**Background**

Teachers and presenters who film themselves have nobody to turn the camera. They need a motorised base that holds a phone or tablet upright and pans and tilts it after an infrared marker worn by the speaker. It goes to schools and offices, about 20,000 a year, as a mid-priced product.

**Goals**

- Hold a bare device 6 to 9 mm thick. The largest is a 0.7 kg tablet, 280 mm wide and 215 mm high, standing on its long edge.
- Pan without an end stop at 90 degrees per second, also with the adapter plugged in.
- Tilt through 25 degrees at 10 degrees per second, and hold the tilt with the power off.
- Follow the marker from 0.5 to 10 m.
- Store and charge the marker on the base.
- Run for 5 hours on its own battery.
- Stay quiet enough not to be heard in the recording.
- Take no harm when somebody twists or tips the device by hand.

**Constraints**

- At most 145 mm across, and at most 100 mm high without the device, at any tilt.
- At most 600 g, marker included.
- Stand on a table with the largest tablet without tipping over, at any tilt.
- Mount on a standard 1/4-20 UNC tripod screw.
- Supply: a 5 V, 2 A adapter with a 3.5 x 1.35 mm round plug.
- A USB-C port for the phone or tablet, and a USB-A port for accessories.
- Indoor use, on desks and lecterns.

---

Axes: x to the right, y to the rear, z up from the table.

**What a leaning tablet asks of the base**

1. *Loads.* The large tablet leans back 22 degrees to the deck. Its centre lies 119 mm above the tilt axis and 25 mm behind it, square to the deck.
   - Tilted fully back, the centre is 35 mm behind the axis: 0.7 x 9.81 x 0.035 = 0.24 N m.
   - Tilted fully forward, it is 17 mm in front: 0.12 N m the other way. The load changes sign within the travel, so backlash would show as a nod.
   - Panning, the tablet's inertia is 0.7 x 0.28² / 12 = 0.0046 kg m². With its offset and the body I allow 0.007. A torque of 0.1 N m then reaches 90 degrees/s in 0.007 x 1.57 / 0.1 = 0.11 s, without the motor's own inertia.

**A ball in a socket**

2. *Where the tilt axis goes.* An axis through the tablet's centre would need no torque, but it would lie about 158 mm above the table, far over the height limit. I put it at 37 mm, inside the body, and pay with 0.24 N m. Deck and shell are zones of spheres about that one centre, 61 and 65 mm in radius. The gap at the rim therefore stays between about 0.6 and 1.3 mm at every tilt and no fingers get in.

3. *Tilt range.* It is -10 to +15 degrees about a deck that falls 5 degrees to the front. The device leans back between 27 and 2 degrees and never passes upright.

4. *Three links.* A standing foot carries the adapter and USB-A sockets. If they turned with the body, their cables would wind up. Six circuits cross the pan axis in a slip ring inside a hollow post. The USB-C port sits in the turning body, so the device's lead only follows the tilt.

**Turning without a whine**

5. *Motors and belts.* Both axes use a 24 mm brushed motor. A 12-tooth pinion on its shaft would mesh at 2,880 / 60 x 12 = 576 Hz, in the middle of speech. A 1.5 mm round rubber belt (4 to 1) comes first, which brings the mesh to 144 Hz and separates the motor from the gears.

6. *Pan train.* 4 x 6 x 8 = 192 to 1. The motor runs at 4,300 rpm and stalls at 0.43 A on 3.7 V, so its stall torque is about 3.5 mN m. At 90 degrees/s it turns at 2,880 rpm with a third of that left: 1.2 x 192 x 0.7 efficiency = 0.16 N m at best. I count on 0.1, which leaves room for further losses.

7. *Pan bearings.* Two 20 x 32 x 7 ball bearings sit on the post, 8.2 mm from middle to middle. The tablet loads each with 0.24 / 0.0082 = 29 N. They share one bored seat, so they line up, and a steel retainer clamps their outer rings onto a lip.

8. *Twisting by hand.* The pan gear is held to the foot only by friction, between felt and a steel ring under a 40 N wave spring. It slips at 40 x 2 faces x 0.0133 m x 0.19 = 0.2 N m, twice the working torque.

**Tilt that stays put**

9. *Worm.* A spur train would need motor current all session to hold 0.24 N m. A single-start worm with a lead angle of 4.6 degrees drives a sector of a 60-tooth gear, 4 x 6 x 60 = 1,440 to 1. At 10 degrees/s the motor turns at 2,400 rpm with 44 % of its stall torque: 1.5 x 1,440 x 0.28 efficiency = 0.6 N m, of which I count on 0.5. The worst load is 0.24 from the tablet plus 0.03 from the spring below.

10. *Tilt clutch.* A disc spring presses the sector with 180 N between two faces. It slips at 180 x 2 x 0.0065 m x 0.21 = 0.5 N m, nearly twice the load. A Hall sensor reads the deck's own angle, so a slip is not lost.

11. *Backlash.* A compression spring tips the deck back throughout. Fully forward it gives 9.9 N x 16.5 mm = 0.16 N m against the tablet's 0.12, so the worm stays on one flank.

**Holding many devices**

12. *Slot.* It runs out through notches in the shell, so a 280 mm tablet overhangs both sides. A soft shim sets the thickness; the kit has three, for 6, 7.5 and 9 mm, and each squeezes its device by 0.1 mm. The grip slides out to the left over a sprung catch to change it. A clamp with a moving jaw would fit everything, but adds a mechanism to the part that users handle most.

13. *Marker.* It lies in a dock behind the slot on four sprung contacts, held by two pairs of magnets. A finger scoop tips it out.

14. *Sensor.* A quadrant photodiode behind a lens stands on the chassis and looks up 8 degrees through a dark window, toward a marker on the chest.

**Making 20,000 a year**

At this volume moulds pay for nearly every shaped piece.

- Shell, foot, cell tray: ABS. The shell's openings are narrower than its inside, so one piece could not leave its core. An upright seam splits it, and the halves close round the chassis. The foot is narrow between its brim and its top, so two slides form its outside.
- Deck and grip: PC-ABS. The rails are formed through windows in the deck, whose shut-off faces lean 4 degrees.
- Chassis: glass-filled PBT, which hardly takes up water, so the bearing seat keeps its size. The seat is bored after moulding.
- Cradle and worm cap: glass-filled PA6.
- Gears: acetal and PA6, drawn along their axes; slides form the belt grooves.
- Worm and tripod nut: turned brass. Post: turned aluminium.
- Foot plate, retainer, spacers: stamped steel, zinc-plated.
- Pads: die-cut EPDM.
- Tilt spring: coiled from spring steel wire.
- Bought: motors, belts, bearings, slip ring, wave and disc springs, cells, magnets, plugs, screws.

**Wires and boards**

- Seven boards. The main board lies over a 61.5 x 50 x 8 mm lithium-polymer cell in a tray.
- The deck's ten wires run through a loop of about 100 mm between two clips, so the tilt bends the loop and not the plugs.
- Slip-ring wires pass under the cell in a slot of the tray.

**Order of assembly**

1. Glue the slip ring into the post; close it with tripod nut and plate; screw this into the foot and fit pads and foot board.
2. Stack felt, pan gear, shim ring, wave spring and spacer on the post.
3. Fit bearings, retainer, worm, motors, pulleys, belts, wheels and gear cover to the chassis.
4. Press the chassis onto the post, down to the shoulder, and fit the circlip.
5. Mount tray, cell, boards, sensor and tilt spring.
6. Plug in the deck's lead, lay the deck on its saddles and screw in the pivots.
7. Close the shell with six screws, driven from below through the holes in the foot's brim, slide in the grip, dock the marker.

For service, the foot's four screws and the post's three, all reached from below, free the plate. The foot then drops past the post, the slip ring's lead is unplugged from its board, the gear cover comes away, the encoder forks are unscrewed and the belts can be changed.

**Check against the brief**

- Device thickness: met for 6, 7.5 and 9 mm, each with its own shim. Thicknesses in between are to be tested.
- Endless pan with the adapter in: met. The joint has no stop, and two 2 A circuits of the slip ring carry each pole of the 2 A supply. Pan at 90 degrees/s: met by calculation, with 0.1 N m left at that speed.
- Tilt of 25 degrees at 10 degrees/s: met by calculation, 0.5 N m against 0.27.
- Holding without power: to be tested. The greased worm needs friction above about 0.075.
- Tracking from 0.5 to 10 m: to be tested.
- Marker stored and charged: met. The dock's floor, 75.4 x 29.2 mm, takes the 74 x 27.6 mm marker, and the magnets pull 6 N against the contacts' 1.2 N. It charges only while the adapter is in.
- 5 hours: to be tested. The cell holds 3.0 x 3.7 = 11.1 Wh, which allows 2.2 W on average.
- Noise: to be tested.
- Twisting and tipping by hand: clutches slip at 0.2 and 0.5 N m; both settings to be tested. Near the rear stop the tilt clutch gives way to (0.5 - 0.27) / 0.21 = 1.1 N at the large tablet's top edge, and the base tips at 2.5 N. Set to 0.9 N m, the clutch would take 3 N and come too late. On the stop itself it can't help, so tipping is still open (see the hazards).
- Width: met, 142 mm across the foot's brim. Height: met, 87 mm with the deck's rear edge raised on its stop.
- Mass: not shown yet. The estimate, 560 g with potting and lacquer, is only 40 g under the limit; to be weighed before release, and if it is over, walls must get thinner.
- Standing: met. Fully back, the joint centre of mass is 0.7 x 35 / 1.26 = 19 mm off the axis, 51 mm inside the pad's edge.
- Tripod thread, adapter plug, USB-C and USB-A: met, with 9.6 mm of 1/4-20 UNC thread, a 3.5 x 1.35 mm socket and one port of each kind. The USB-A port is live only with the adapter plugged in, and the USB-C port gives power only then.
- Adapter's 2 A: missed at full load. The charger's 0.5 A, 0.5 A for each port and 6 x 1.1 / 5 = 1.3 A for the motors' converter make 2.8 A, even without the dock and the electronics. The controller must hold the whole load to 2 A.

Open hazards, and trade-offs I accept:

- With the large tablet fully back, a push of 1.26 x 9.81 x 0.051 / 0.25 = 2.5 N at its top edge tips the base over. Without the foot's brim the pad's edge would lie at 42 mm and 1 N would do it, so the brim carries the pad out to 70 mm, for 26 g. A knock test must show whether that is enough. If not, the buyer must be asked for more than 145 mm or 600 g, as the foot can grow by only 3 mm. Busy rooms should use a tripod.
- The narrow gaps are the only seals, so a spilt drink gets in. As it could short a lithium cell and start a fire, both cells, the base's and the marker's, are bought with their tabs and protection boards potted, and the other boards are to be lacquered, all but their contacts, keys and sensors; the lacquer isn't in the model yet. Before release a charged base with its marker docked has to pass a spill test.
- There are 54 screws, a long assembly for this price. Whether a mid-range price can bear it isn't shown; parts, moulds and labour have to be costed first.
- The cell can only be replaced after shell, deck and main board are off.

design.py (build123d, millimetres) builds the pieces and their assembly, and ends with product, the parts list, where each made piece names the folder of its shop programs. Its other words: bodies: what moves as one, the first standing still; joins: how the copies of a body hold; joints: a tree, each at 0 in the pose drawn; loose: taken away before the rest moves; couples: gears, screws, belts and cables; springs: their two ends; cables: drawn only; order: each copy with the way it comes from, and how far; show: about six seconds of the product at work; carries: the load of its use; yearly: how many are made in a year; spec: the ratings, loads, sizes and flows of such a product; drives: what moves each axis; tools: tool points with their payload. Part 1 of 3:

FILE: design.py
"""A base that pans and tilts a phone or tablet after an infrared marker."""

import math
from functools import cache

from build123d import *


# Axes: pan is z; tilt lies along x through the common centre of shell and deck
AXIS_Z = 37
SLOPE = 5  # rim and deck fall toward the front
TILT_RANGE = (-10, 15)  # the camera looks from 27 to 2 degrees up, so the device never passes upright
DRAFT, SHUT_OFF = 0.75, 4  # on walls, and on the edges of openings where the two halves of a mould shut on each other
PILOT, CLEAR, BOSS = 1.7, 2.5, 5.2  # for ST2.2 thread-forming screws
BOARD_T = 1.2
KEY_PLAY = 0.2  # over each key's flange, so that no tolerance holds a switch down
DIRECTOR, DIRECTOR_FLANK, DIRECTOR_AT = (0.45, 0.35), 30, 0.65  # energy director of the ultrasonic welds: foot and height, flank, distance from the seam that shows
WELD_FILM = (0.8, 0.1)  # width and thickness of what it melts down to, in a gap that traps the flash

# Foot
PAD_T, PAD_R, TRIPOD_PAD = 1, (62, 70), (40, 2.5)
FOOT_SOLE_R = 42.4
FOOT_EDGE, FOOT_WAIST, FOOT_TOP = (50.5, 6.5), (52.7, 12), (54, 17.6)  # radius, height
FOOT_WALL = 1.8
FOOT_BRIM, FOOT_BRIM_ROOT = (71, 3.2), (45, 3.8)  # radius, height; it carries the pad far out, so that a large tablet does not tip the base
LEG_ACCESS = 6  # holes in the brim, under the shell's screws
PLATE, PLATE_Y, PLATE_CORNER = (54, 44), -1, 12
PLATE_Z, PLATE_T = 2.7, 1.2
PLATE_TOP = PLATE_Z + PLATE_T
PLATE_SCREWS = [(x, y) for x in (-21.5, 21.5) for y in (-13, 13)]
BAY_W, BAY_Y, BAY_Z, BAY_TOP = 27, 49, 6, 16.8  # recess for the two rear sockets
FOOT_BOARD_Z, FOOT_BOARD_Y, FOOT_BOARD_W = 5.9, (24.5, 44), 56
FOOT_BOARD_SCREWS = [(-24, 30), (24, 30)]
JACK_X, USB_A_X, SOCKET_Y = 8.4, -4.2, 47.1
JACK_AXIS, USB_A_AXIS = 3.6, 3.3  # above their board
NUT_D, NUT_FLATS, NUT_COLLAR, NUT_Z = 10, 8.6, (13, 1), (0.4, 10)  # tripod thread 1/4-20 UNC
FOOT_INSERT, PIVOT_INSERT = (2, 3), (2.5, 3)  # heat-set, thread and length
TRIPOD_D, TRIPOD_PITCH = 6.35, 1.27

# Shell
SHELL_R = 65
ROOM_R, ROOM_DROP = 62.6, 2.2  # the wall thickens toward the rim
RIM = [(57, 23.3), (61.2, 21.9)]  # inner and outer edge: radius, height over the tilt axis
SHELL_Z, LIP_T, LIP_R, LIP_DRAFT = 18.2, 1.4, 54.8, 0.6
SEAM = 0.1
LAP_T, LAP_L, LAP_Z = 1, 1.6, (25, 56)
NOTCH_REAR, NOTCH_CURVE, NOTCH_FRONT, RIM_BLEND = (-2.2, 24.5), (-11.5, 13.5), (-28.8, 12), 0.4
WINDOW, WINDOW_Z = (14.6, 28.8), 36
PANEL, PANEL_Z = (83, 16), 34
FLANGE_W, FLANGE_R = 1.2, (62.7, 63.7)  # behind window and panel
GATE_ROOM = (4.6, 0.8)  # width and depth of the pocket beside each flange that takes its gate's vestige
USB_C_Y, USB_C_Z, PANEL_LIGHT_X = 64.3, 33, 21
LEG_R, LEG_Z, LEG_SEAT = 58.3, 22.3, 20.8  # shell screws
LEG_ANGLES = {-1: (-28, -152), 1: (8, 65, 115, 172)}

# Deck, about the tilt axis and square to its top
DECK_R, DECK_TOP, DECK_WALL = 61, 34.2, 2
DECK_BLEND = DECK_WALL / 2  # its inside corners
SKIRT, SENSOR_NOTCH = [(-70, 10), (-30, 4.6), (0, 4.6), (70, 5.6)], (16, 12.5)
RELIEF_X, RELIEF_Y, RELIEF_TOP = (13.1, 38.4), (-29, -22, -17), 17.5  # openings over the motors
BUTTON_X, LIGHT_X, BUTTON_Y, BUTTON_D = 26.5, 18.2, -32.6, 10.4
PIPE_D, PIPE_HEAD = 2, (3.2, 3.5)
DOCK, DOCK_Y, DOCK_FLOOR, DOCK_CORNER = (76, 29.8), 17.5, 25.2, 5
DOCK_RIB_X, DOCK_RIB_Z, LABEL_W, LABEL_Y = 24.5, (27.7, 31.5), 36, (15, 25)  # the ribs' ramps lead the marker in
SCOOP_R, SCOOP_AT = 20, (0, 24.8, 46.4)
CONTACT_X, CONTACT_Y, CONTACT_PITCH, KEY_SPAN = -6, 6.5, 2.5, 15
CONTACTS = [(CONTACT_X + k * CONTACT_PITCH, CONTACT_Y) for k in (-1.5, -0.5, 0.5, 1.5)]
KEYS = [(CONTACT_X + s * KEY_SPAN / 2, CONTACT_Y) for s in (-1, 1)]
CRADLE_SCREWS = [(x, y) for x in (-42, 42) for y in (8, 22)]
CRADLE_Z = (21, 23)
BUTTON_BOARD_Z, BUTTON_BOARD = 25.4, (77, 11)
BUTTON_SCREWS, BUTTON_BOSS = [(-13, -33.4), (13, -33.4), (-35.3, -30.7), (35.3, -30.7)], 4.6  # on both sides of each switch

# Grip and shim
SLOT_CENTRE, SLOT_R, GRIP_R = (-20.4, 32.8), 14.4, 17.5
SLOT_LEAN, BACK_LEAN, FRONT_LEAN, GRIP_PULL = 19, 16, 15, 18
LIP_Y, GRIP_FRONT, GRIP_TOP, GRIP_PLAY = -17.6, -24.9, 41.7, 0.15
RAIL_X, RAIL_L, RAIL_Z, RAIL_T, RAIL_W = (-26, 0, 26), 10, 18, 1.4, 1.4
REAR_RAIL_Z, REAR_RAIL_W, REAR_SILL_Z = 29.4, 1.2, 22.4
CRUSH_X, CRUSH_W, CRUSH = (-34, -9, 9, 34), 1, 0.045  # crush ribs, and how far each stands into the grip
CATCH_X, CATCH_Y, CATCH_H, CATCH_RAMP = (39.7, 52), (-23.4, -19.6), 0.9, 42  # free end and root
SHIM_L, SHIM_SEAT, SHIM_PROUD, SHIM_TOP, SHIM_REAR, SHIM_LEAD_IN = 59.2, 1.3, 0.4, 33.6, 26.7, 1.1
DEVICE_T = 7.5  # for the shim that is fitted; the kit's other two are make_shim(6) and make_shim(9)
DEVICE_LEAN, SHIM_SQUEEZE = 22, 0.1  # it lies on the top of the grip's back wall, and the curved floor wedges its foot into the shim's leg
TAB_L, TAB_AT, TAB_T, BARB_Z = 40, (-19.3, 16.6), 2.4, 16.1

# Marker, about the middle of its underside
MARKER, MARKER_Y, MARKER_CORNER, MARKER_WALL = (74, 27.6, 9), DOCK_Y, 4.4, 1.1
CAP_X, RING_X, RING_D, CENTRE_D, MARKER_LIGHT_X = 22.5, 6.7, 22.6, 9.6, -15
MARKER_PIPE_D, MARKER_PIPE_HEAD = 1.4, (2.4, 1.3)
TONGUE_L, MARKER_BLEND = 2.6, 0.55  # the tongue for the cap, and the cap's inside corners
SIDE_KEY_X, SIDE_KEY_D = (7, 15.5), 4
MARKER_BOARD_Z, MARKER_BOARD_T, MARKER_PEGS = 4.6, 0.8, [(-0.5, 9.5), (1.5, -5), (19.3, 0)]
MARKER_MAGNETS, MARKER_HOLD_DOWNS = [(13, -4.9), (13, 4.9)], [(-18.3, -11.2), (-18.3, 11.2), (21.2, -10.1), (21.2, 10.1)]
MARKER_FENCE = (-11.5, -2), (-10.2, -9)
KEY_SWITCH_H, KEY_SWITCH_R = 1.3, 8

# Pan joint: post, clutch and bearings, all
POST_D, POST_FLANGE_D, POST_FLANGE_TOP, POST_TOP = 20, 35, 8.2, 30.6
SHOULDER_D, SHOULDER_Z = 22, 11.6  # it stops the bearings, and so sets the wave spring's height
POST_BORE, RING_SEAT_D, RING_SEAT_Z = 11.5, 12.5, 13.5
POST_SCREW_R, POST_SCREW_ANGLES, WIRE_SLOT = 13.5, (30, 150, 270), (6, 3)
FRICTION_T, FELT_T, SHIM_RING_T, GEAR_WEB_T = 0.4, 0.5, 0.5, 1.6  # the felt is squeezed to FRICTION_T
WAVE_SPRING = (22.3, 28, 0.3, 0.9)  # bore, outside, sheet, working height; its 40 N let the fixed gear slip at 0.2 N m
PAN_BEARING, SPACER_T = (20, 32, 7), 1.2  # 6804
PAN_BEARING_Z = SHOULDER_Z + SPACER_T
SLIP_RING_L, ROTOR_D, ROTOR_L, ROTOR_FLAT = 12, 5, 3, 2

# Gear trains: pan 4 x 6 x 8 = 192, tilt 4 x 6 x 60 = 1440
FINE, COARSE = 0.5, 0.8  # modules
PINION_Z, WHEEL_Z, PAN_PINION_Z, PAN_GEAR_Z, SECTOR_Z = 12, 72, 11, 88, 60
FINE_SHIFT, COARSE_SHIFT, FINE_DEDENDUM, TOOTH_LEAD_IN = 0.35, 0.4, 1.4, 0.6
WORM_D, WORM_Z, JOURNAL_D = 10, (31.5, 42.5), 3  # one start, lead angle 4.6 degrees: it locks itself; its thread is greased, the clutch stays dry
WORM_BEARING, WORM_BEARING_Z = (3, 7, 3), (26.5, 44.5)  # 683
WORM_END_D, WORM_END_Z = 2.6, (20.6, 25.2)
WHEEL_AT, PULLEY_AT, MOTOR_AT = (27, 29), (43.4, 16), (25.5, -34)  # tilt; the pan train is its mirror. The spur pair stands 0.07 close, as its play opens it
PAN_GEAR_LEVEL, WHEEL_LEVEL, PULLEY_LEVEL = (14.8, 17.8), (20.6, 23.6), (24, 27.1)
BELT_D, BIG_PULLEY_D, SMALL_PULLEY_D, PULLEY_WEB = 1.5, 24, 6, 1.4  # the belt is stretched by 11 %, from 140 to 155
PULLEY_THRUST_Z = PULLEY_LEVEL[1] + 0.15  # the chassis's boss over each big pulley
GATE_PAD_R, GATE_PAD_D, GATE_GAP = 4.6, 1.8, 0.6  # the big pulley's gate lies on a pad between hub and rim; room for the vestige under the small one
DISC_D, DISC_Z, DISC_T, DISC_SLOTS, FORK_SCREW = 15, 21.7, 0.9, 12, 13.2
MOTOR_D, MOTOR_L, MOTOR_SHAFT, MOTOR_SCREW_X = 24.4, 12.3, (2, 8), 8.5  # size 300

# Chassis
CHASSIS_R, CHASSIS_Z, HUB_D = 56.5, (27.6, 29.6), 36.6
SEAT_D, SEAT_LIP = PAN_BEARING[1] - 0.08, (29.6, 1.6)  # bored after moulding; bore and height of the lip under the outer rings
RETAINER_T, RETAINER_DRAW, RETAINER_SCREW_R = 0.8, 0.05, 19.6  # the outer rings stand proud of its pocket, so that its screws clamp them on the lip
RETAINER_CORNERS = (17.6, 15), (24.5, 4)  # distance and radius, between the screws and at them
COVER_R, COVER_Z, COVER_SCREWS = (36.2, 54.3), (18.4, 19.9), [(-39.8, -5), (39.8, -5), (0, 41.5)]
COVER_SEAT, COVER_FLOAT = BOSS + 0.1, 0.8  # the collars' bore, and the room that the far screws have for the mouldings' scatter
WHEEL_PIN_D, WHEEL_PIN_Z = (3, 3.2, 5.4), (15.2, 24, 29.9, 30.9)  # journal, knurled seat and head
PULLEY_PIN, PULLEY_PIN_Z = (2, 12), 18.8  # loose between chassis and cover, so that it draws out to free the belt
CAP_POSTS, WORM_CAP_Z = [(36.5, 33), (25, 39.5)], 44
UPRIGHT_X, UPRIGHT_T, PIVOT = (-49.6, 38.1), 3.6, (2.6, 3.9, 5)  # the pivot sleeve: bore, outside, length; the pressed bush closes to 3.95, and the end float is 0.5
SADDLE_PLAY = 0.35  # under the cradle's hubs, which rest there until the pivots are in
SPRING_FOOT, SPRING_SEAT = (48, -15.8, 30.6), (48, -14, 12.5)  # on the chassis, and under the deck
SPRING_PIP, SPRING_NOSE = 5.5, 5.5  # the pip holds it upright while the deck's nose finds it
SPRING_D, SPRING_WIRE, SPRING_COILS, SPRING_FREE = 6.2, 0.7, 13, 22  # it tips the deck back with 0.03 to 0.16 N m, more than a tablet tips it forward, so the worm keeps to one flank

# Cradle and tilt clutch
CHEEK_X, STOP_Y, STOP_PAST = ((-48.6, -45.2), (33.1, 37.1)), 18, 1
SECTOR_T, SECTOR_TEETH, SECTOR_SWING = 3.4, 6, 15  # its own stops keep it in mesh after the clutch has slipped
SECTOR_SLOT_Y, SECTOR_BRIDGE = (-9.5, 23.9), [(5.8, 29.6), (9, 29.6), (12, 28.2)]
SLEEVE_D, SLEEVE_FLATS, CLUTCH_D, CLUTCH_PLATE_T, CLUTCH_WASHER = 8, 6.4, 18, 0.8, (4.3, 12, 1)
DISC_SPRING_H = 0.93  # 1.05 when free: 180 N on two faces, which slip at 0.5 N m, before a push tips the base
CLUTCH_THREAD, PIVOT_THREAD = (4, 3.3, 6.2), (2.5, 2.05, 4.5)  # size, tap drill, depth
DOCK_BOARD_Z, DOCK_SCREWS = 16.7, [(-17, 9), (5, 9)]

# Infrared sensor, on the chassis behind the window
SENSOR_Y, DIODE_Z, SENSOR_SCREWS = -49.5, 24.9, [(-13.5, 35.2), (13.5, 35.2)]  # the board's face, and places on it
LENS_Y, LENS_Z = -54.2, 25.6  # near the diode, so that the spot is wide; and 0.7 above it, so that it looks up 8 degrees, at a marker worn on the chest
HOOD_NECK, HOOD_EAR, HOOD_SCREWS = 12.4, 1.8, [(-10.3, -44.6), (10.3, -44.6)]

# Cell, tray and boards
CELL, CELL_AT = (61.5, 50, 8), (-12.2, 12)
TRAY_Z, TRAY_BLEND, TAPE_T, MAIN_BOARD_Z = (31, 32.4), 0.7, 0.5, 42.2
TRAY_POSTS, TRAY_SCREWS = [(-37, -16.1), (16.5, -16.1), (-27, 40.5), (18, 40.5)], [(-8.5, -20.5), (7.5, 42)]
PORT_BOARD_Z, PORT_SCREWS, PORT_TONGUE = 30.2, [(-12.5, 51), (12.5, 51)], (11, 63.2)
CLIP_ROOM, CLIP_L, CLIP_T = (2.6, 1.7), 3, 0.2  # wire clips at both ends of the deck's lead
SWITCH_H, SWITCH_TRAVEL = 4.3, 0.25
MAGNET, DOCK_MAGNET, DOCK_MAGNET_TOP = (6, 3), (8, 4), 23.7  # two pairs pull 6 N against the contacts' 1.2 N
TILT_MAGNET_AT, HALL_AT = (-29, 10, 13.6), (-29, 10.5)  # 7 to 40 mT over the tilt's range

UP = (Align.CENTER, Align.CENTER, Align.MIN)
DECK = Pos(0, 0, AXIS_Z) * Rot(SLOPE, 0, 0)
DOCKED = DECK * Pos(0, MARKER_Y, DOCK_FLOOR)


def tan(degrees):
    return math.tan(math.radians(degrees))


def polar(r, degrees, centre=(0, 0)):
    return centre[0] + r * math.cos(math.radians(degrees)), centre[1] + r * math.sin(math.radians(degrees))


def heading(a, b):
    return math.degrees(math.atan2(b[1] - a[1], b[0] - a[0]))


def outline(points, plane=Plane.XY):
    with BuildSketch(plane) as sketch:
        with BuildLine():
            Polyline(*points, close=True)
        make_face()
    return sketch.sketch


def spun(points, mode=Mode.ADD):
    """Revolves (radius, height) points about z."""
    return revolve(outline(points, Plane.XZ), Axis.Z, mode=mode)


def post(a, b, d, mode=Mode.ADD, draft=DRAFT):
    """A round boss or cored hole, d across at a, with draft toward b."""
    way = Vector(b) - Vector(a)
    with Locations(Plane(origin=a, z_dir=way)):
        Cone(d / 2, d / 2 - way.length * tan(draft), way.length, align=UP, mode=mode)


def bore(a, b, d, lead=0.3):
    """A parallel hole from a to b, with a lead-in at a."""
    way = Vector(b) - Vector(a)
    with Locations(Plane(origin=a, z_dir=way)):
        Cylinder(d / 2, way.length, align=UP, mode=Mode.SUBTRACT)
        if lead:
            Cone(d / 2 + lead, d / 2, lead, align=UP, mode=Mode.SUBTRACT)


def slab(xs, ys, zs, corner=0, draft=DRAFT, mode=Mode.ADD, plane=Plane.XY):
    """A block that has its full size at zs[0], with draft toward zs[1]."""
    ends = []
    for z in zs:
        less = abs(z - zs[0]) * tan(draft)
        size = abs(xs[1] - xs[0]) - 2 * less, abs(ys[1] - ys[0]) - 2 * less
        with BuildSketch(plane.offset(z)) as end:
            with Locations((sum(xs) / 2, sum(ys) / 2)):
                RectangleRounded(*size, corner - less) if corner else Rectangle(*size)
        ends.append(end.sketch)
    if draft:
        return loft(ends, ruled=True, mode=mode)
    return extrude(ends[0], zs[1] - zs[0], dir=plane.z_dir, mode=mode)


def keyhole(d, flats):
    """Length, width and corner of a punched hole for a shaft with two flats."""
    return d + 0.1, flats + 0.1, round((d - math.sqrt(d * d - flats * flats)) / 2, 1)


def span(middle, size):
    return middle - size / 2, middle + size / 2


def zone(r, z0, z1, centre=0, arc=360):
    """The slice of a ball about (0, 0, centre) between two heights."""
    rim = [(math.sqrt(r * r - (z - centre) ** 2), z) for z in (z0, (z0 + z1) / 2, z1)]
    with BuildPart() as ball:
        with BuildSketch(Plane.XZ):
            with BuildLine():
                ThreePointArc(*rim)
                Polyline(rim[2], (0, z1), (0, z0), rim[0])
            make_face()
        revolve(axis=Axis.Z, revolution_arc=arc)
    return ball.part


def across(sketch, half, mode=Mode.ADD):
    """Extrudes a sketch on Plane.YZ to both sides."""
    return extrude(sketch.moved(Pos(-half, 0, 0)), 2 * half, dir=(1, 0, 0), mode=mode)


def toward(a, b):
    """Places a part's origin at a with its z toward b."""
    return Plane(origin=a, z_dir=Vector(b) - Vector(a)).location


# ---------------------------------------------------------------- foot

def bay(inset):
    """The recess for the two sockets."""
    with BuildPart() as recess:
        slab(span(0, BAY_W + 2 * inset), (BAY_Y - inset, 60), (BAY_Z - inset, 25), 0, DRAFT if inset else -DRAFT)
    return recess.part


def bay_relief():
    """The gear cover's bosses pass over the bay's wall."""
    with BuildPart() as relief:
        slab(span(0, BAY_W - 1), (BAY_Y - FOOT_WALL - 1, BAY_Y + 1), (BAY_TOP, 25), 0, -DRAFT)
    return relief.part


def socket_holes():
    top, inside = FOOT_BOARD_Z + BOARD_T, SOCKET_Y - 0.1
    with BuildPart() as holes:
        pin((JACK_X, 52, top + JACK_AXIS), (JACK_X, inside, top + JACK_AXIS), 6.8, 0)  # 3.5 mm power plug
        slab(span(USB_A_X, 13.2), span(top + USB_A_AXIS, 5.6), (-52, -inside), 0.5, 0, plane=Plane.XZ)  # USB-A
    return holes.part


def foot_body(inset, top):
    """The foot's solid form, or with an inset the room inside it."""
    rim = [(FOOT_EDGE[0] - inset * 0.9, FOOT_EDGE[1] + inset * 0.6), (FOOT_WAIST[0] - inset, FOOT_WAIST[1]), (FOOT_TOP[0] - inset, FOOT_TOP[1])]
    with BuildPart() as form:
        with BuildSketch(Plane.XZ):
            with BuildLine():
                ThreePointArc(*rim)
                above = [(rim[2][0], top)] if top > FOOT_TOP[1] else []
                Polyline(rim[2], *above, (0, top), (0, PAD_T + inset), (FOOT_SOLE_R - inset * 0.3, PAD_T + inset), rim[0])
            make_face()
        revolve(axis=Axis.Z)
        add(bay(inset), mode=Mode.SUBTRACT)
        slab(span(0, PLATE[0] + 0.4 + 2 * inset), span(PLATE_Y, PLATE[1] + 0.4 + 2 * inset), (PLATE_TOP + inset, 0), PLATE_CORNER + 0.2 + inset, -2, Mode.SUBTRACT)
    return form.part


def make_foot():
    floor, deck = PAD_T + FOOT_WALL, PLATE_TOP + FOOT_WALL
    (edge, low), (root, high) = FOOT_BRIM, FOOT_BRIM_ROOT
    top = FOOT_BOARD_Z + BOARD_T
    with BuildPart() as foot:
        add(foot_body(0, FOOT_TOP[1]))
        spun([(root - 4, PAD_T), (edge, PAD_T), (edge, low - 0.5), (edge - 0.5, low), (root, high)])  # brim
        add(foot_body(FOOT_WALL, FOOT_TOP[1] + 1), mode=Mode.SUBTRACT)
        slab((-11.4, 12), (40, SOCKET_Y + 0.1), (top - 0.1, 10), 0, -DRAFT, Mode.SUBTRACT)  # room for the sockets
        add(bay_relief(), mode=Mode.SUBTRACT)
        bore((0, 0, PLATE_TOP), (0, 0, deck + 1), POST_FLANGE_D + 0.4)
        slab(span(0, WIRE_SLOT[0]), (15, 20.5), (PLATE_TOP - 1, deck + 1), 0, 0, Mode.SUBTRACT)  # way for the slip ring's wires
        for x, y in PLATE_SCREWS:
            post((x, y, deck - 0.5), (x, y, 10), BOSS)
            bore((x, y, PLATE_TOP), (x, y, 10), PILOT)
        for x, y in FOOT_BOARD_SCREWS:
            post((x, y, floor - 0.5), (x, y, FOOT_BOARD_Z), 6.2)
            bore((x, y, FOOT_BOARD_Z), (x, y, 2), FOOT_INSERT[0] + 1, 0.2)
        slab((-12, 12), (42.3, 43.5), (floor + 0.4, FOOT_BOARD_Z))  # rib under the sockets
        for angle in (0, 180, 225, 270, 315):  # floor ribs
            with BuildPart(mode=Mode.PRIVATE) as rib:
                slab((22, 47), span(0, 1.2), (floor - 0.5, deck - 0.2))
            add((Rot(0, 0, angle) * rib.part) & foot_body(FOOT_WALL / 2, FOOT_TOP[1]))
        for x, y in LEGS:  # the shell's screws are driven through the brim
            bore((x, y, 0), (x, y, high + 1), LEG_ACCESS, 0)
        add(socket_holes(), mode=Mode.SUBTRACT)
    return foot.part


# ---------------------------------------------------------------- shell

def shell_zone(r, way, centre=AXIS_Z):
    return Rot(0, 0, 90 - 90 * way) * zone(r, 12, 72, centre, 180)


def shell_floor(way, z):
    """All that lies under a floor at z, which rises from the seam for draft."""
    rise = tan(LIP_DRAFT)
    with BuildPart() as below:
        across(outline([(-5 * way, z - 5 * rise), (70 * way, z + 70 * rise), (70 * way, 0), (-5 * way, 0)], Plane.YZ), 70)
    return below.part


def notch(side, grow=0):
    """The cut that lets a wide tablet overhang and the grip slide out."""
    with BuildPart() as cut:
        with BuildSketch(Plane.YZ.offset(46)) as edge:
            with BuildLine():
                ThreePointArc(NOTCH_REAR, NOTCH_CURVE, NOTCH_FRONT)
                Polyline(NOTCH_FRONT, (NOTCH_FRONT[0], 32), (NOTCH_REAR[0] + 0.5, 32), NOTCH_REAR)
            make_face()
            fillet(edge.vertices().sort_by(Axis.Y)[0], 2)
            if grow:
                offset(amount=grow)
        extrude(amount=21)
        if side < 0:
            mirror(about=Plane.YZ, mode=Mode.REPLACE)
    return DECK * cut.part


def pane_prism(way, grow):
    """The outline of the window (front) or the port panel (rear), drawn out along y."""
    with BuildPart() as prism:
        with BuildSketch(Plane.XZ.offset(-40 * way)):
            with Locations((0, PANEL_Z if way > 0 else WINDOW_Z)):
                if way > 0:
                    RectangleRounded(PANEL[0] + 2 * grow, PANEL[1] + 2 * grow, 3 + grow)
                else:
                    SlotOverall(WINDOW[1] + 2 * grow, WINDOW[0] + 2 * grow, rotation=90)
        extrude(amount=-30 * way)
    return prism.part


def flange_seat(way):
    """The recess for the flange of the window or the panel, with a pocket for its gate: over the window, and at the panel's right end."""
    wide, deep = GATE_ROOM
    with BuildPart() as seat:
        add(pane_prism(way, FLANGE_W + 0.1))
        if way > 0:
            slab((0, PANEL[0] / 2 + FLANGE_W + deep), span(PANEL_Z, wide), (-40, -70), 0.5, 0, plane=Plane.XZ)
        else:
            slab(span(0, wide), (WINDOW_Z, WINDOW_Z + WINDOW[1] / 2 + FLANGE_W + deep), (40, 70), 0.5, 0, plane=Plane.XZ)
        add(shell_zone(FLANGE_R[1] + (WELD_FILM[1] if way > 0 else 0.04), way), mode=Mode.INTERSECT)
    return seat.part


def lap(play):
    """The tongue along both seams."""
    with BuildPart() as tongue:
        with BuildSketch(Plane.XZ.offset(SEAM)):
            with Locations((0, AXIS_Z - ROOM_DROP)):
                Circle(ROOM_R + LAP_T + play)
                Circle(ROOM_R + (-1 if play else 0.05), mode=Mode.SUBTRACT)
            with Locations((0, sum(LAP_Z) / 2)):
                Rectangle(140, LAP_Z[1] - LAP_Z[0] + 2 * play, mode=Mode.INTERSECT)
        extrude(amount=-LAP_L - play)
    return tongue.part


def leg_places(way):
    return [polar(LEG_R, angle) for angle in LEG_ANGLES[way]]


def above_rim(way):
    (r0, z0), (r1, z1) = RIM
    fall = (z0 - z1) / (r1 - r0)
    return DECK * Rot(0, 0, -90 * way) * turned([(0, z0 + 7 * fall), (r0 - 7, z0 + 7 * fall), (r1 + 9, z1 - 9 * fall), (r1 + 9, 60), (0, 60)])


def shell_half(way):
    with BuildPart() as shell:
        add(shell_zone(SHELL_R, way))
        add(above_rim(way), mode=Mode.SUBTRACT)
        add(shell_floor(way, SHELL_Z), mode=Mode.SUBTRACT)
        ball = shell.faces().filter_by(GeomType.SPHERE)[0]
        fillet(ball.edges().filter_by(lambda e: abs(e.center().Y) > 10).sort_by(Axis.Z)[0], 0.8)
        add(shell_zone(ROOM_R, way, AXIS_Z - ROOM_DROP) - shell_floor(way, SHELL_Z + LIP_T), mode=Mode.SUBTRACT)
        if way < 0:
            add([notch(-1), notch(1)], mode=Mode.SUBTRACT)
        outside = lambda e: (e @ 0.5 - Vector(0, 0, AXIS_Z - ROOM_DROP)).length > ROOM_R + 0.1
        fillet(shell.edges().filter_by(lambda e: outside(e) and (e @ 0.5).Z > AXIS_Z and abs((e @ 0.5).Y) > 1), RIM_BLEND)
        for x, y in leg_places(way):  # screw pads
            with BuildPart(mode=Mode.PRIVATE) as pad:
                extrude(outline([(x - 3.5, y - 3.6 * way), (x + 3.5, y - 3.6 * way), (x + 4.2, y + 36 * way), (x - 4.2, y + 36 * way)]), 30, dir=(0, 0, 1))
                add(shell_floor(way, LEG_Z - abs(y) * tan(LIP_DRAFT)), mode=Mode.INTERSECT)
            add((pad.part - shell_floor(way, SHELL_Z + 0.5)) & shell_zone(SHELL_R - 1, way))
        Cylinder(LIP_R, 50, mode=Mode.SUBTRACT)
        for x, y in leg_places(way):
            bore((x, y, SHELL_Z - 1), (x, y, LEG_SEAT), 4.6, 0)
            bore((x, y, LEG_SEAT - 1), (x, y, LEG_Z + 0.6), CLEAR, 0)
        Box(140, 2 * SEAM, 160, mode=Mode.SUBTRACT)
        add(pane_prism(way, 0), mode=Mode.SUBTRACT)
        add(flange_seat(way), mode=Mode.SUBTRACT)
        if way < 0:
            add(lap(0))
        else:
            add(lap(0.1), mode=Mode.SUBTRACT)
    return shell.part


def make_front_shell():
    return shell_half(-1)


def make_rear_shell():
    return shell_half(1)


def pane(way):
    add(pane_prism(way, -0.1) & shell_zone(SHELL_R, way))
    add(pane_prism(way, FLANGE_W) & shell_zone(FLANGE_R[1], way))
    add(shell_zone(FLANGE_R[0], way), mode=Mode.SUBTRACT)


def make_window():
    with BuildPart() as window:
        pane(-1)
    return window.part


PANEL_PIPE_Y = math.sqrt(SHELL_R**2 - PANEL_LIGHT_X**2 - (AXIS_Z - USB_C_Z) ** 2) - DECK_WALL - 0.2


def tongue_pocket():
    """Room for the port board's edge, which reaches under the socket's front legs."""
    width, edge = PORT_TONGUE
    with BuildPart() as pocket:
        slab(span(0, width + 0.9), span(PORT_BOARD_Z + BOARD_T / 2, BOARD_T + 0.7), (-60, -edge - 0.25), 0, 1, plane=Plane.XZ)
    return pocket.part


def director(plane, at, foot):
    """An energy director's section: it points along the plane's x from foot, and its root is sunk."""
    wide, high = DIRECTOR
    tip, root = (wide / 2 - rise * tan(DIRECTOR_FLANK) for rise in (high, -0.4))
    return outline([(foot - 0.4, at - root), (foot + high, at - tip), (foot + high, at + tip), (foot - 0.4, at + root)], plane)


def panel_directors():
    """Four ridges on the flange, each turned about the shell's centre."""
    (length, height), rise = PANEL, PANEL_Z - AXIS_Z
    with BuildPart() as ridges:
        for side in (-1, 1):
            for plane, at, run in ((Plane.YZ, rise + side * (height / 2 + DIRECTOR_AT), (span(0, length - 5), (-20, 20))),
                                   (Plane((0, 0, 0), (0, 1, 0), (0, 0, -1)), side * (length / 2 + DIRECTOR_AT), ((-60, 60), span(rise, height - 5)))):
                with BuildPart(mode=Mode.PRIVATE) as ridge:
                    revolve(director(plane, at, math.sqrt(FLANGE_R[1] ** 2 - at**2)).rotate(Axis((0, 0, 0), plane.y_dir), 180), Axis((0, 0, 0), plane.y_dir))
                    slab(*run, (0, -70), 0, 0, Mode.INTERSECT, Plane.XZ)
                add(Pos(0, 0, AXIS_Z) * ridge.part)
    return ridges.part


def make_port_panel(welded=True):
    wide, thick = WELD_FILM
    with BuildPart() as panel:
        pane(1)
        if welded:
            film = pane_prism(1, DIRECTOR_AT + wide / 2) - pane_prism(1, DIRECTOR_AT - wide / 2)
            add((film & shell_zone(FLANGE_R[1] + thick, 1)) - shell_zone(FLANGE_R[1] - 0.5, 1))
        else:
            add(panel_directors())
        add(tongue_pocket(), mode=Mode.SUBTRACT)
        slab(span(0, 9.4), span(USB_C_Z, 3.7), (-60, -67), 1.8, 0, Mode.SUBTRACT, Plane.XZ)  # USB-C
        slab(span(0, 13), span(USB_C_Z, 7), (-USB_C_Y, -67), 2, 0, Mode.SUBTRACT, Plane.XZ)  # a flat for the plug's grip
        for x in (-PANEL_LIGHT_X, PANEL_LIGHT_X):
            bore((x, 55, USB_C_Z), (x, PANEL_PIPE_Y, USB_C_Z), PIPE_HEAD[0] + 0.3, 0)
            bore((x, PANEL_PIPE_Y, USB_C_Z), (x, 66, USB_C_Z), PIPE_D, 0)
    return panel.part


# ---------------------------------------------------------------- deck and grip

def leaning(point, lean, z):
    """The point at height z on a line that leans back from upright."""
    return point[0] + (z - point[1]) * tan(lean), z


def trough(grow, top=50):
    """The grip's outer section, grown for the deck's seat and its underside."""
    r = GRIP_R + grow
    back, floor = polar(r, -BACK_LEAN, SLOT_CENTRE), polar(r, -90, SLOT_CENTRE)
    front = (GRIP_FRONT - grow, DECK_TOP)
    with BuildSketch(Plane.YZ) as section:
        with BuildLine():
            ThreePointArc(back, polar(r, -50, SLOT_CENTRE), floor)
            Polyline(floor, leaning(front, -DRAFT, floor[1]), leaning(front, -DRAFT, top), leaning(back, BACK_LEAN, top), back)
        make_face()
        fillet(section.vertices().group_by(Axis.Y)[0].sort_by(Axis.X)[0], 0.8 + grow)
    return section.sketch


def slot(shrink=0, wall=(LIP_Y, DECK_TOP), lean=FRONT_LEAN):
    """The device slot's section; shrunk and with another front wall, what the shim leaves of it."""
    r = SLOT_R - shrink
    back = polar(r, -SLOT_LEAN, SLOT_CENTRE)
    with BuildSketch(Plane.YZ) as section:
        with BuildLine():
            ThreePointArc(back, polar(r, -60, SLOT_CENTRE), end := polar(r, -130, SLOT_CENTRE))
            Polyline(end, (end[0], 50), leaning(back, SLOT_LEAN, 50), back)
        make_face()
        Polygon((-40, 0), leaning(wall, lean, 0), leaning(wall, lean, 55), (-40, 55), align=None, mode=Mode.SUBTRACT)
        fillet(section.vertices().group_by(Axis.Y)[0].sort_by(Axis.X)[0], 0.7)
    return section.sketch


PULL = Vector(0, math.sin(math.radians(GRIP_PULL)), math.cos(math.radians(GRIP_PULL)))
RAIL_PLANE = Plane(origin=(0, GRIP_FRONT, RAIL_Z), x_dir=(1, 0, 0), z_dir=PULL)
REAR_RAIL_PLANE = Plane(origin=(0, *leaning(polar(GRIP_R, -BACK_LEAN, SLOT_CENTRE), BACK_LEAN, REAR_RAIL_Z)), x_dir=(1, 0, 0), z_dir=PULL)
CATCH_AT = CATCH_X[0] + 2, sum(CATCH_Y) / 2
TAB_PLANE = Plane(origin=(0, *TAB_AT), x_dir=(1, 0, 0), z_dir=PULL)


def shim_seat():
    """The slot's section, sunk along the grip's draw as far as the shim reaches."""
    rear = SLOT_CENTRE[0] + math.sqrt(SLOT_R**2 - (SLOT_CENTRE[1] - SHIM_REAR) ** 2), SHIM_REAR
    with BuildSketch(Plane.YZ) as seat:
        add(Plane.YZ.to_local_coords(slot().moved(Location(PULL * -SHIM_SEAT))))
        Polygon((-40, 0), leaning(rear, GRIP_PULL + 2, 0), leaning(rear, GRIP_PULL + 2, SHIM_REAR + 0.3), (-11, SHIM_REAR + 0.3), (-11, SHIM_TOP), (-40, SHIM_TOP), align=None, mode=Mode.INTERSECT)
    return seat.sketch


def before_device_back(depth):
    """A point so far in front of the device's back, which lies on the top of the grip's back wall."""
    y, z = leaning(polar(SLOT_R, -SLOT_LEAN, SLOT_CENTRE), SLOT_LEAN, GRIP_TOP - 0.6)
    return y - depth / math.cos(math.radians(DEVICE_LEAN)), z


def shim_pocket(grow=0, device=DEVICE_T):
    """What the shim leaves of the slot."""
    return slot(SHIM_PROUD - grow, before_device_back(device - SHIM_SQUEEZE + grow), DEVICE_LEAN)


def dock_pocket(inset):
    """The dock and its finger scoop, or with an inset their underside."""
    with BuildPart() as pocket:
        slab(span(0, DOCK[0] - 0.6 + 2 * inset), span(DOCK_Y, DOCK[1] - 0.6 + 2 * inset), (DOCK_FLOOR - inset, 40), DOCK_CORNER - 0.3 + inset, -2)
        with BuildPart(mode=Mode.PRIVATE) as scoop:
            with Locations(SCOOP_AT):
                Sphere(SCOOP_R + inset, rotation=(90, 0, 0))
            split(bisect_by=Plane.XZ.offset(-SCOOP_AT[1] - 4), keep=Keep.BOTTOM)
        add(scoop.part)
    return pocket.part


def deck_body(inset):
    """The deck's solid form, or with an inset the same inside its wall."""
    with BuildPart() as form:
        add(Rot(0, 0, 90) * zone(DECK_R - inset, -5, DECK_TOP - inset))
        fillet(form.faces().sort_by(Axis.Z)[-1].edges(), 0.6)
        add(dock_pocket(inset), mode=Mode.SUBTRACT)
        if not inset:
            floor, top = form.faces().filter_by(Plane.XY).sort_by(Axis.Z)[-2:]
            fillet(top.inner_wires()[0].edges() + floor.edges(), 0.5)
        across(trough(GRIP_PLAY + inset), 70, Mode.SUBTRACT)
    return form.part


def deck_room():
    """The room under the deck; where top, skirt, trough and dock meet, its corners are rounded."""
    under, r = DECK_TOP - DECK_WALL, DECK_R - DECK_WALL
    with BuildPart() as dock:
        add(dock_pocket(DECK_WALL))
        slab(span(0, 2 * DECK_R), span(0, 2 * DECK_R), (under, 70), 0, 0)
        ceiling = dock.faces().filter_by(Plane.XY).sort_by(Axis.Z)[1]
        fillet(ceiling.inner_wires()[0].edges() + dock.faces().filter_by(GeomType.SPHERE).edges(), DECK_BLEND)
    with BuildPart() as room:
        add(Rot(0, 0, 90) * zone(r, -5, under))
        across(trough(GRIP_PLAY + DECK_WALL), 70, Mode.SUBTRACT)
        ball = room.faces().filter_by(GeomType.SPHERE).edges().filter_by(lambda e: min((e @ k).Z for k in (0, 1)) > 0)
        fillet(ball + room.edges().group_by(Axis.Z)[-1], DECK_BLEND)
        add(dock.part, mode=Mode.SUBTRACT)
    return room.part


def under_skirt():
    with BuildPart() as below:
        across(outline([(-80, SKIRT[0][1]), *SKIRT, (80, SKIRT[-1][1]), (80, -30), (-80, -30)], Plane.YZ), 80)
        slab(span(0, SENSOR_NOTCH[0] + 2), (-70, -52), (0, SENSOR_NOTCH[1]), 0, 5)  # the sensor looks out here
    return below.part


def rail_windows():
    """Openings under the rails, for the steel that forms them."""
    rear, top, step = REAR_RAIL_PLANE.origin.Y, REAR_RAIL_Z + 0.5, REAR_RAIL_Z - 2.6
    with BuildPart() as windows:
        for x in RAIL_X:
            slab(span(x, RAIL_L + 0.5), (GRIP_FRONT + 0.04, GRIP_FRONT + RAIL_W + 0.25), (RAIL_Z + 0.2, 11), 0, -SHUT_OFF)
            slab(span(x, RAIL_L + 0.6), (rear - REAR_RAIL_W - 0.3, rear + 0.25), (top, RAIL_Z), 0, -SHUT_OFF)
            slab(span(x, RAIL_L + 0.6 + 2 * (top - step) * tan(SHUT_OFF)), (rear, rear + 1.8), (step, RAIL_Z), 0, -SHUT_OFF)
    return windows.part


def window_sills():
    """The trough's wall ends blunt at each rear window, not in a feather edge."""
    rear, length = REAR_RAIL_PLANE.origin.Y - REAR_RAIL_W, RAIL_L + 0.6 + 2 * (REAR_RAIL_Z + 0.5 - REAR_SILL_Z) * tan(SHUT_OFF)
    with BuildPart() as sills:
        for x in RAIL_X:
            slab(span(x, length + 0.1), (rear - 3, rear - 0.6), (REAR_SILL_Z, REAR_SILL_Z + 3), 0, -DRAFT)
    return sills.part


def motor_reliefs():
    """The trough's corner is cut away where it dips onto the motors at full tilt."""
    front, middle, rear = RELIEF_Y
    floor = [landing(y, TILT_RANGE[1] + STOP_PAST, CHASSIS_Z[1] + MOTOR_L + 0.6) for y in (middle, rear)]
    with BuildPart() as reliefs:
        for side in (-1, 1):
            slab(sorted(side * x for x in RELIEF_X), (front - 1, rear + 1), (RELIEF_TOP + 1, 11), 0, -SHUT_OFF)
        across(outline([(front, 11), (front + 0.2, RELIEF_TOP), (middle - 0.2, RELIEF_TOP), *floor, (rear, 11)], Plane.YZ), 70, Mode.INTERSECT)
    return reliefs.part


def crush_rib():
    """A vee that runs round the trough; its flanks are the grip's lead-in."""
    with BuildPart() as rib:
        across(trough(GRIP_PLAY + 0.5, DECK_TOP - 0.8), CRUSH_W / 2)
        loft([trough(grow).moved(Pos(k * CRUSH_W / 2, 0, 0)) for k, grow in ((-1, GRIP_PLAY + 0.05), (0, -CRUSH), (1, GRIP_PLAY + 0.05))], ruled=True, mode=Mode.SUBTRACT)
    return rib.part


def dock_rib():
    face, wall = MARKER_Y + MARKER[1] / 2 + 0.15, DOCK_Y + DOCK[1] / 2
    with BuildPart() as rib:
        slab(span(0, 1.3), (face, wall + 0.8), (DOCK_FLOOR - 0.1, DOCK_RIB_Z[1] + 0.5), 0.4, 1)
        across(outline([(face, DOCK_RIB_Z[0]), (wall, DOCK_RIB_Z[1]), (wall, DECK_TOP), (face - 1, DECK_TOP)], Plane.YZ), 1, Mode.SUBTRACT)
    return rib.part


def make_deck():
    under, floor = DECK_TOP - DECK_WALL, SLOT_CENTRE[1] - GRIP_R - GRIP_PLAY
    with BuildPart() as deck:
        add(deck_body(0))
        add(deck_room(), mode=Mode.SUBTRACT)
        add(under_skirt(), mode=Mode.SUBTRACT)
        with Locations(*[(x, 0, 0) for x in CRUSH_X]):  # they press the grip up against a bead under each rail
            add(crush_rib())
        add(rail_windows(), mode=Mode.SUBTRACT)
        add(window_sills(), mode=Mode.SUBTRACT)
        add(motor_reliefs(), mode=Mode.SUBTRACT)
        for x in RAIL_X:  # rails on both walls hold the grip down and keep it from rolling
            slab(span(x, RAIL_L), (-0.9, RAIL_W - 0.5), (0, RAIL_T), 0, 0, plane=RAIL_PLANE)
            slab(span(x, RAIL_L), (-REAR_RAIL_W, 0.9), (0, RAIL_T), 0, 0, plane=REAR_RAIL_PLANE)
            for plane, ys in ((RAIL_PLANE, (0.2, RAIL_W - 0.55)), (REAR_RAIL_PLANE, (0.1 - REAR_RAIL_W, -0.2))):
                slab(span(x, CRUSH_W), ys, (0, -GRIP_PLAY - CRUSH), 0, 50, plane=plane)
        for ys in ((CATCH_Y[0] - 1.2, CATCH_Y[0]), (CATCH_Y[1], CATCH_Y[1] + 1.2)):  # spring tongue of the grip's catch
            slab(CATCH_X, ys, (11, 18), 0, 0, Mode.SUBTRACT)
        slab((RELIEF_X[1] - 0.5, CATCH_X[0]), (CATCH_Y[0] - 1.2, CATCH_Y[1] + 1.2), (11, 18), 0, 0, Mode.SUBTRACT)
        slab(span(CATCH_AT[0], 3.6), span(CATCH_AT[1], 3.4), (floor - 0.1, floor + CATCH_H), 0, CATCH_RAMP)
        for side in (-1, 1):
            slab(span(side * BUTTON_X, 9), (BUTTON_Y, BUTTON_Y + BUTTON_D / 2 + 0.3), (under, under - DECK_BLEND), 0, -DRAFT, Mode.SUBTRACT)  # the rounding stays off the button's flange
            bore((side * BUTTON_X, BUTTON_Y, under), (side * BUTTON_X, BUTTON_Y, DECK_TOP), BUTTON_D, 0)
            bore((side * LIGHT_X, BUTTON_Y, under), (side * LIGHT_X, BUTTON_Y, DECK_TOP), PIPE_D)
            add(Pos(side * DOCK_RIB_X, 0, 0) * dock_rib())
        slab(span(0, LABEL_W), (4, LABEL_Y[1]), (DOCK_FLOOR + 1, DOCK_FLOOR - 0.1), 0, 0, Mode.SUBTRACT)  # label recess, in two steps
        slab(span(0, LABEL_W), (4, LABEL_Y[0]), (DOCK_FLOOR, DOCK_FLOOR - 0.2), 0, 0, Mode.SUBTRACT)
        for x, y in MARKER_MAGNETS:  # pockets for the dock's magnets
            bore((x, y + MARKER_Y, DOCK_FLOOR - DECK_WALL), (x, y + MARKER_Y, DOCK_MAGNET_TOP), DOCK_MAGNET[0] + 0.1, 0.2)
        with BuildPart(mode=Mode.PRIVATE) as seat:  # seat of the tilt spring
            x, y, z = SPRING_SEAT
            post((x, y, z + 6), (x, y, z), SPRING_D + 0.4)
            post((x, y, z), (x, y, z - SPRING_NOSE), SPRING_D - 2 * SPRING_WIRE - 0.5, draft=15)
            across(trough(GRIP_PLAY + DECK_WALL / 2), 70, Mode.SUBTRACT)
        add(seat.part)
        for x, y in KEYS:
            post((x, y, DOCK_FLOOR - 0.4), (x, y, DOCK_FLOOR + 0.7), 2.1, draft=20)
        for x, y in CONTACTS:
            bore((x, y, DOCK_FLOOR - DECK_WALL), (x, y, DOCK_FLOOR), 1.2, 0.2)
        for (x, y), z, d in [(p, CRADLE_Z[1], BOSS) for p in CRADLE_SCREWS] + [(p, BUTTON_BOARD_Z + BOARD_T, BUTTON_BOSS) for p in BUTTON_SCREWS]:
            post((x, y, under + 0.4), (x, y, z), d)
            post((x, y, z), (x, y, under + 0.5), PILOT + 0.05, Mode.SUBTRACT, 0.55)
    return deck.part


def grip_pockets():
    """The groove for the deck's rails and the pockets that core out the front wall."""
    outward = Plane(origin=RAIL_PLANE.origin, x_dir=(1, 0, 0), z_dir=-RAIL_PLANE.y_dir)
    with BuildPart() as pockets:
        slab((RAIL_X[0] - RAIL_L / 2 - 0.2, 60), (-3, RAIL_W - 0.3), (-GRIP_PLAY, RAIL_T + GRIP_PLAY), 0, 0, plane=RAIL_PLANE)
        for k in range(-3, 4):
            slab(span(k * 12.3, 10.7), (4.5, 13.6), (-0.3, 8), 1, -1, plane=outward)
    return pockets.part

def rear_groove():
    with BuildPart() as groove:
        slab((RAIL_X[0] - RAIL_L / 2 - 0.2, 60), (-REAR_RAIL_W - GRIP_PLAY, 3), (-GRIP_PLAY, RAIL_T + GRIP_PLAY), 0, 0, plane=REAR_RAIL_PLANE)
    return groove.part


def make_grip():
    floor, opening = SLOT_CENTRE[1] - GRIP_R, slot(-0.1).face()
    with BuildPart() as grip:
        across(trough(0, GRIP_TOP), 70)
        slab((-71, 71), (-40, -10), (DECK_TOP, 50), 0, 0, Mode.SUBTRACT)
        across(slot(), 71, Mode.SUBTRACT)
        add(Rot(0, 0, 90) * zone(DECK_R, 5, 50), mode=Mode.INTERSECT)
        tops = [e for face in grip.faces().filter_by(Plane.XY) for e in face.edges() if e.center().Z > DECK_TOP - 0.1 and e.center().Y > GRIP_FRONT + 1]
        mouths = [e for face in grip.faces().filter_by(GeomType.SPHERE) for e in face.edges() if opening.is_inside((0, e.center().Y, e.center().Z))]
        fillet(tops + mouths, 0.4)
        across(shim_seat(), SHIM_L / 2 + 1, Mode.SUBTRACT)
        slab(span(0, TAB_L), span(0, TAB_T), (-4, 3), 0, 0, Mode.SUBTRACT, TAB_PLANE)
        slab(span(0, TAB_L + 2.6), span(TAB_AT[0] - 0.2, 3.2), (BARB_Z, floor - 1), 0, -20, Mode.SUBTRACT)  # for the shim's barbs
        add([grip_pockets(), rear_groove()], mode=Mode.SUBTRACT)
        slab(span(CATCH_AT[0], 4), span(CATCH_AT[1], 3.8), (floor - 0.15, floor + CATCH_H - 0.05), 0, CATCH_RAMP, Mode.SUBTRACT)
    return grip.part


def make_shim(device=DEVICE_T):
    with BuildPart() as shim:
        across(shim_seat(), SHIM_L / 2)
        across(shim_pocket(device=device), SHIM_L / 2, Mode.SUBTRACT)
        chamfer(shim.edges().filter_by(Axis.X).group_by(Axis.Z)[-1].sort_by(Axis.Y)[-1], SHIM_LEAD_IN)
        slab(span(0, TAB_L - 0.1), span(0, TAB_T - 0.1), (-0.9, 1.2), 0, 0, plane=TAB_PLANE)  # tab
        slab(span(0, TAB_L + 1), span(TAB_AT[0] - 0.2, 2), (BARB_Z - 0.02, BARB_Z - 0.65), 0, 25)  # its barbs
    return shim.part


def make_button():
    r, flange = BUTTON_D / 2 - 0.15, DECK_TOP - DECK_WALL - KEY_PLAY
    foot = BUTTON_BOARD_Z + BOARD_T + SWITCH_H
    with BuildPart() as button:
        spun([(0, foot), (1.4, foot), (1.5, flange + 0.8), (r - 1.3, flange + 0.8), (r - 1.2, flange - 1), (r + 0.9, flange - 1), (r + 0.9, flange), (r, flange), (r - 0.03, DECK_TOP + 0.1), (0, DECK_TOP + 0.1)])
        fillet(button.faces().sort_by(Axis.Z)[-1].edges(), 0.3)
        slab((-8, 8), (r + 0.1, 8), (flange - 2, flange + 1), 0, 0, Mode.SUBTRACT)  # the flat clocks it
    return button.part


def light_pipe(d, head, length, wall):
    r = d / 2 - 0.04
    with BuildPart() as pipe:
        spun([(0, -length), (head / 2 - 0.06, -length), (head / 2, 0), (r, 0), (r, wall - 0.2), (r - 0.2, wall), (0, wall)])
    return pipe.part


def make_light_pipe():
    return light_pipe(PIPE_D, *PIPE_HEAD, DECK_WALL)


def make_marker_light_pipe():
    return light_pipe(MARKER_PIPE_D, *MARKER_PIPE_HEAD, MARKER_WALL)


# ---------------------------------------------------------------- marker

def marker_body(way, inset):
    """The form of the lid (1) or base (-1) with a tongue for the cap, or with an inset the room in it."""
    length, width, high = MARKER
    seam, step = high / 2, MARKER_WALL + 0.15 + inset
    with BuildPart() as form:
        slab((inset - length / 2, length / 2), span(0, width - 2 * inset), (seam, seam + way * (seam - inset)), MARKER_CORNER - inset, 1)
        fillet(form.faces().sort_by(Axis.Z)[-1 if way > 0 else 0].edges(), 0.5)
        split(bisect_by=Plane.YZ.offset(CAP_X - inset), keep=Keep.BOTTOM)
        slab((CAP_X - 3, CAP_X + TONGUE_L + inset), span(0, width - 2 * step), (seam, seam + way * (seam - step)), 0, 1)
        if not inset:  # the tongue clears the cap's rounded corners
            fillet(form.edges().filter_by(Axis.X).filter_by(lambda e: e.center().X > CAP_X and abs(e.center().Z - seam) > 1), MARKER_BLEND)
    return form.part


def marker_half(way):
    add(marker_body(way, 0))
    add(marker_body(way, MARKER_WALL), mode=Mode.SUBTRACT)
    for x in SIDE_KEY_X:
        bore((x, -MARKER[1] / 2 - 1, MARKER[2] / 2), (x, -MARKER[1] / 2 + MARKER_WALL + 0.5, MARKER[2] / 2), SIDE_KEY_D + 0.3, 0)


def seam_tongue(play):
    """Ribs on the base that locate the lid."""
    seam, y = MARKER[2] / 2, MARKER[1] / 2 - MARKER_WALL
    with BuildPart() as ribs:
        for side in (-1, 1):
            slab((-31, -21), sorted((side * (y - 1.2), side * (y - play))), (MARKER_WALL - 0.2, seam + 1.2), 0, 0.5)
    return ribs.part


MARKER_RIM = MARKER[2] / 2 - WELD_FILM[1]


def marker_weld(welded):
    """The energy director on the base's rim, or the film that it melts down to."""
    (wide, high), flank = (WELD_FILM, 0) if welded else (DIRECTOR, DIRECTOR_FLANK)
    with BuildPart() as ridge:
        for side, mode in ((-1, Mode.ADD), (1, Mode.SUBTRACT)):
            inset = DIRECTOR_AT + side * wide / 2
            slab(span(0, MARKER[0] - 2 * inset), span(0, MARKER[1] - 2 * inset), (MARKER_RIM, MARKER_RIM + high), MARKER_CORNER - inset, -side * flank, mode)
        split(bisect_by=Plane.YZ.offset(CAP_X - 0.5), keep=Keep.BOTTOM)
        for x in SIDE_KEY_X:
            slab(span(x, SIDE_KEY_D + 1.3), (-MARKER[1], 0), (0, MARKER[2]), 0, 0, Mode.SUBTRACT)
    return ridge.part


def make_marker_base(welded=True):
    with BuildPart() as base:
        marker_half(-1)
        split(bisect_by=Plane.XY.offset(MARKER_RIM), keep=Keep.BOTTOM)
        add([marker_weld(welded), seam_tongue(0.05)])
        for side in (-1, 1):
            slab((-30.9, -21.1), sorted((side * 12, side * 13.2)), (MARKER_WALL - 0.2, MARKER_RIM), 0, 0)
        slab(*MARKER_FENCE, (MARKER_WALL - 0.2, MARKER_WALL + 2.3))  # it keeps the cell off the contacts
        for x, y in MARKER_PEGS:
            post((x, y, MARKER_WALL - 0.2), (x, y, MARKER_BOARD_Z), 3)
            spun_at((x, y), [(0, 4), (0.68, 4), (0.68, 5.5), (0.4, 5.8), (0, 5.8)])
        for x, y in MARKER_MAGNETS:
            post((x, y, MARKER_WALL - 0.2), (x, y, MARKER_WALL + 1.4), MAGNET[0] + 2.2)
            bore((x, y, MARKER_WALL + 1.4), (x, y, MARKER_WALL), MAGNET[0] + 0.1, 0)
        for places, d in ((CONTACTS, 1.4), (KEYS, 2.3)):
            for x, y in places:
                y -= MARKER_Y
                bore((x, y, 0), (x, y, MARKER_WALL + 0.3), d, 0)
                ramp = outline([(y, 0), (y, 0.9), (y - d / 2, 0.8), (y - 2.2, 0)], Plane.YZ.offset(x - d / 2 + 0.1))  # lets the marker slide back as it is tipped out
                extrude(ramp, d - 0.2, dir=(1, 0, 0), mode=Mode.SUBTRACT)
    return base.part


def spun_at(place, points):
    with BuildPart() as form:
        spun(points)
    add(Pos(*place) * form.part)


def make_marker_lid():
    with BuildPart() as lid:
        marker_half(1)
        for x, d in ((RING_X, RING_D), (MARKER_LIGHT_X, MARKER_PIPE_D)):
            bore((x, 0, MARKER[2] - MARKER_WALL - 0.2), (x, 0, MARKER[2]), d, 0)
        for x, y in MARKER_HOLD_DOWNS:  # they keep the board on its pegs, and stay off it even if the weld closes its gap
            post((x, y, MARKER[2] - MARKER_WALL + 0.2), (x, y, MARKER_BOARD_Z + MARKER_BOARD_T + WELD_FILM[1] + 0.02), 1.4)
    return lid.part


def cap_body(inset):
    length, width, high = MARKER
    with BuildPart() as form:
        slab(span(0, width - 2 * inset), span(high / 2, high - 2 * inset), (CAP_X + 0.1, length / 2 - inset), 0, 0.6, plane=Plane.YZ)
        fillet(form.faces().sort_by(Axis.X)[-1].edges().filter_by(Axis.Z), MARKER_CORNER - inset)
        fillet(form.edges().filter_by(lambda e: e.center().X > CAP_X + 1 and abs(e.center().Z - high / 2) > 4 - inset), MARKER_BLEND if inset else 0.5)
    return form.part


def make_marker_cap():
    with BuildPart() as cap:
        add(cap_body(0))
        add(cap_body(MARKER_WALL), mode=Mode.SUBTRACT)
        for y in (-2.4, 0, 2.4):  # microphone grille
            slab(span(y, 1.2), span(MARKER[2] / 2, 3.6), (MARKER[0] / 2 - 2, MARKER[0] / 2), 0.55, 0, Mode.SUBTRACT, Plane.YZ)
    return cap.part


KEY_FOOT, KEY_FLANGE = MARKER_BOARD_Z + MARKER_BOARD_T + KEY_SWITCH_H, MARKER[2] - MARKER_WALL - KEY_PLAY
KEY_FLAT = CENTRE_D / 2 + 0.1  # on the centre key's flange: it keeps the gate's vestige off the ring


def make_marker_ring():
    r, inner, under, top = RING_D / 2 - 0.15, CENTRE_D / 2, KEY_FLANGE, MARKER[2] + 0.1
    with BuildPart() as ring:
        spun([(inner + 0.9, KEY_FOOT), (r + 1.9, KEY_FOOT), (r + 1.9, under), (r, under), (r, top - 0.2), (r - 0.2, top), (inner + 0.2, top), (inner, top - 0.2), (inner, under + 0.3), (inner + 0.9, under + 0.3)])
        slab((-r - 0.9, 15), span(0, MARKER[1] - 2 * MARKER_WALL - 0.6), (0, 12), 0, 0, Mode.INTERSECT)  # flats clock it, and clear the radio
        slab(span(SIDE_KEY_X[0] - RING_X, 3.6), (-15, -r - 0.2), (0, 12), 0, 0, Mode.SUBTRACT)  # room for a side key
        with BuildSketch(Plane.XY.offset(top)):
            with PolarLocations(KEY_SWITCH_R, 4):
                Polygon((-0.9, -1.9), (0.1, -1.9), (1.2, 0), (0.1, 1.9), (-0.9, 1.9), (0.2, 0), align=None)
        extrude(amount=-0.3, mode=Mode.SUBTRACT)  # direction arrows
    return ring.part


def make_marker_key():
    r, under, top = CENTRE_D / 2 - 0.15, KEY_FLANGE, MARKER[2] + 0.1
    with BuildPart() as key:
        with BuildSketch(Plane.XZ):
            with BuildLine():
                Polyline((0, top - 0.5), (0, KEY_FOOT), (r + 0.8, KEY_FOOT), (r + 0.8, under), (r, under), (r, top), (r - 0.4, top))
                TangentArc((0, top - 0.5), (r - 0.4, top), tangent=(1, 0))
            make_face()
        revolve(axis=Axis.Z)
        split(bisect_by=Plane.YZ.offset(KEY_FLAT), keep=Keep.BOTTOM)
    return key.part


def make_side_key():
    r = SIDE_KEY_D / 2
    with BuildPart() as key:
        spun([(0, -1), (r + 0.35, -1), (r + 0.35, -KEY_PLAY), (r, -KEY_PLAY), (r, MARKER_WALL), (r - 0.2, MARKER_WALL + 0.2), (0, MARKER_WALL + 0.2)])
    return key.part


# ---------------------------------------------------------------- pan joint

def flat_ring(inner, outer, thickness):
    with BuildPart() as ring:
        with BuildSketch():
            Circle(outer / 2)
            Circle(inner / 2, mode=Mode.SUBTRACT)
        extrude(amount=thickness)
    return ring.part


def turned(points):
    with BuildPart() as part:
        spun(points)
    return part.part


def make_foot_pad():
    return flat_ring(2 * PAD_R[0], 2 * PAD_R[1], PAD_T)


POST_SCREWS = [polar(POST_SCREW_R, angle) for angle in POST_SCREW_ANGLES]
PLATE_HOLES = [*((p, 2.9) for p in POST_SCREWS), *((p, CLEAR) for p in PLATE_SCREWS)]


def make_foot_plate():
    with BuildPart() as plate:
        with BuildSketch():
            with Locations((0, PLATE_Y)):
                RectangleRounded(*PLATE, PLATE_CORNER)
            RectangleRounded(*keyhole(NUT_D, NUT_FLATS), mode=Mode.SUBTRACT)
            for place, d in PLATE_HOLES:
                with Locations(place):
                    Circle(d / 2, mode=Mode.SUBTRACT)
        extrude(amount=PLATE_T)
    return plate.part


def mill_flats(across_flats, zs):
    for side in (-1, 1):
        slab(span(0, 20), sorted((side * across_flats / 2, side * 10)), zs, 0, 0, Mode.SUBTRACT)
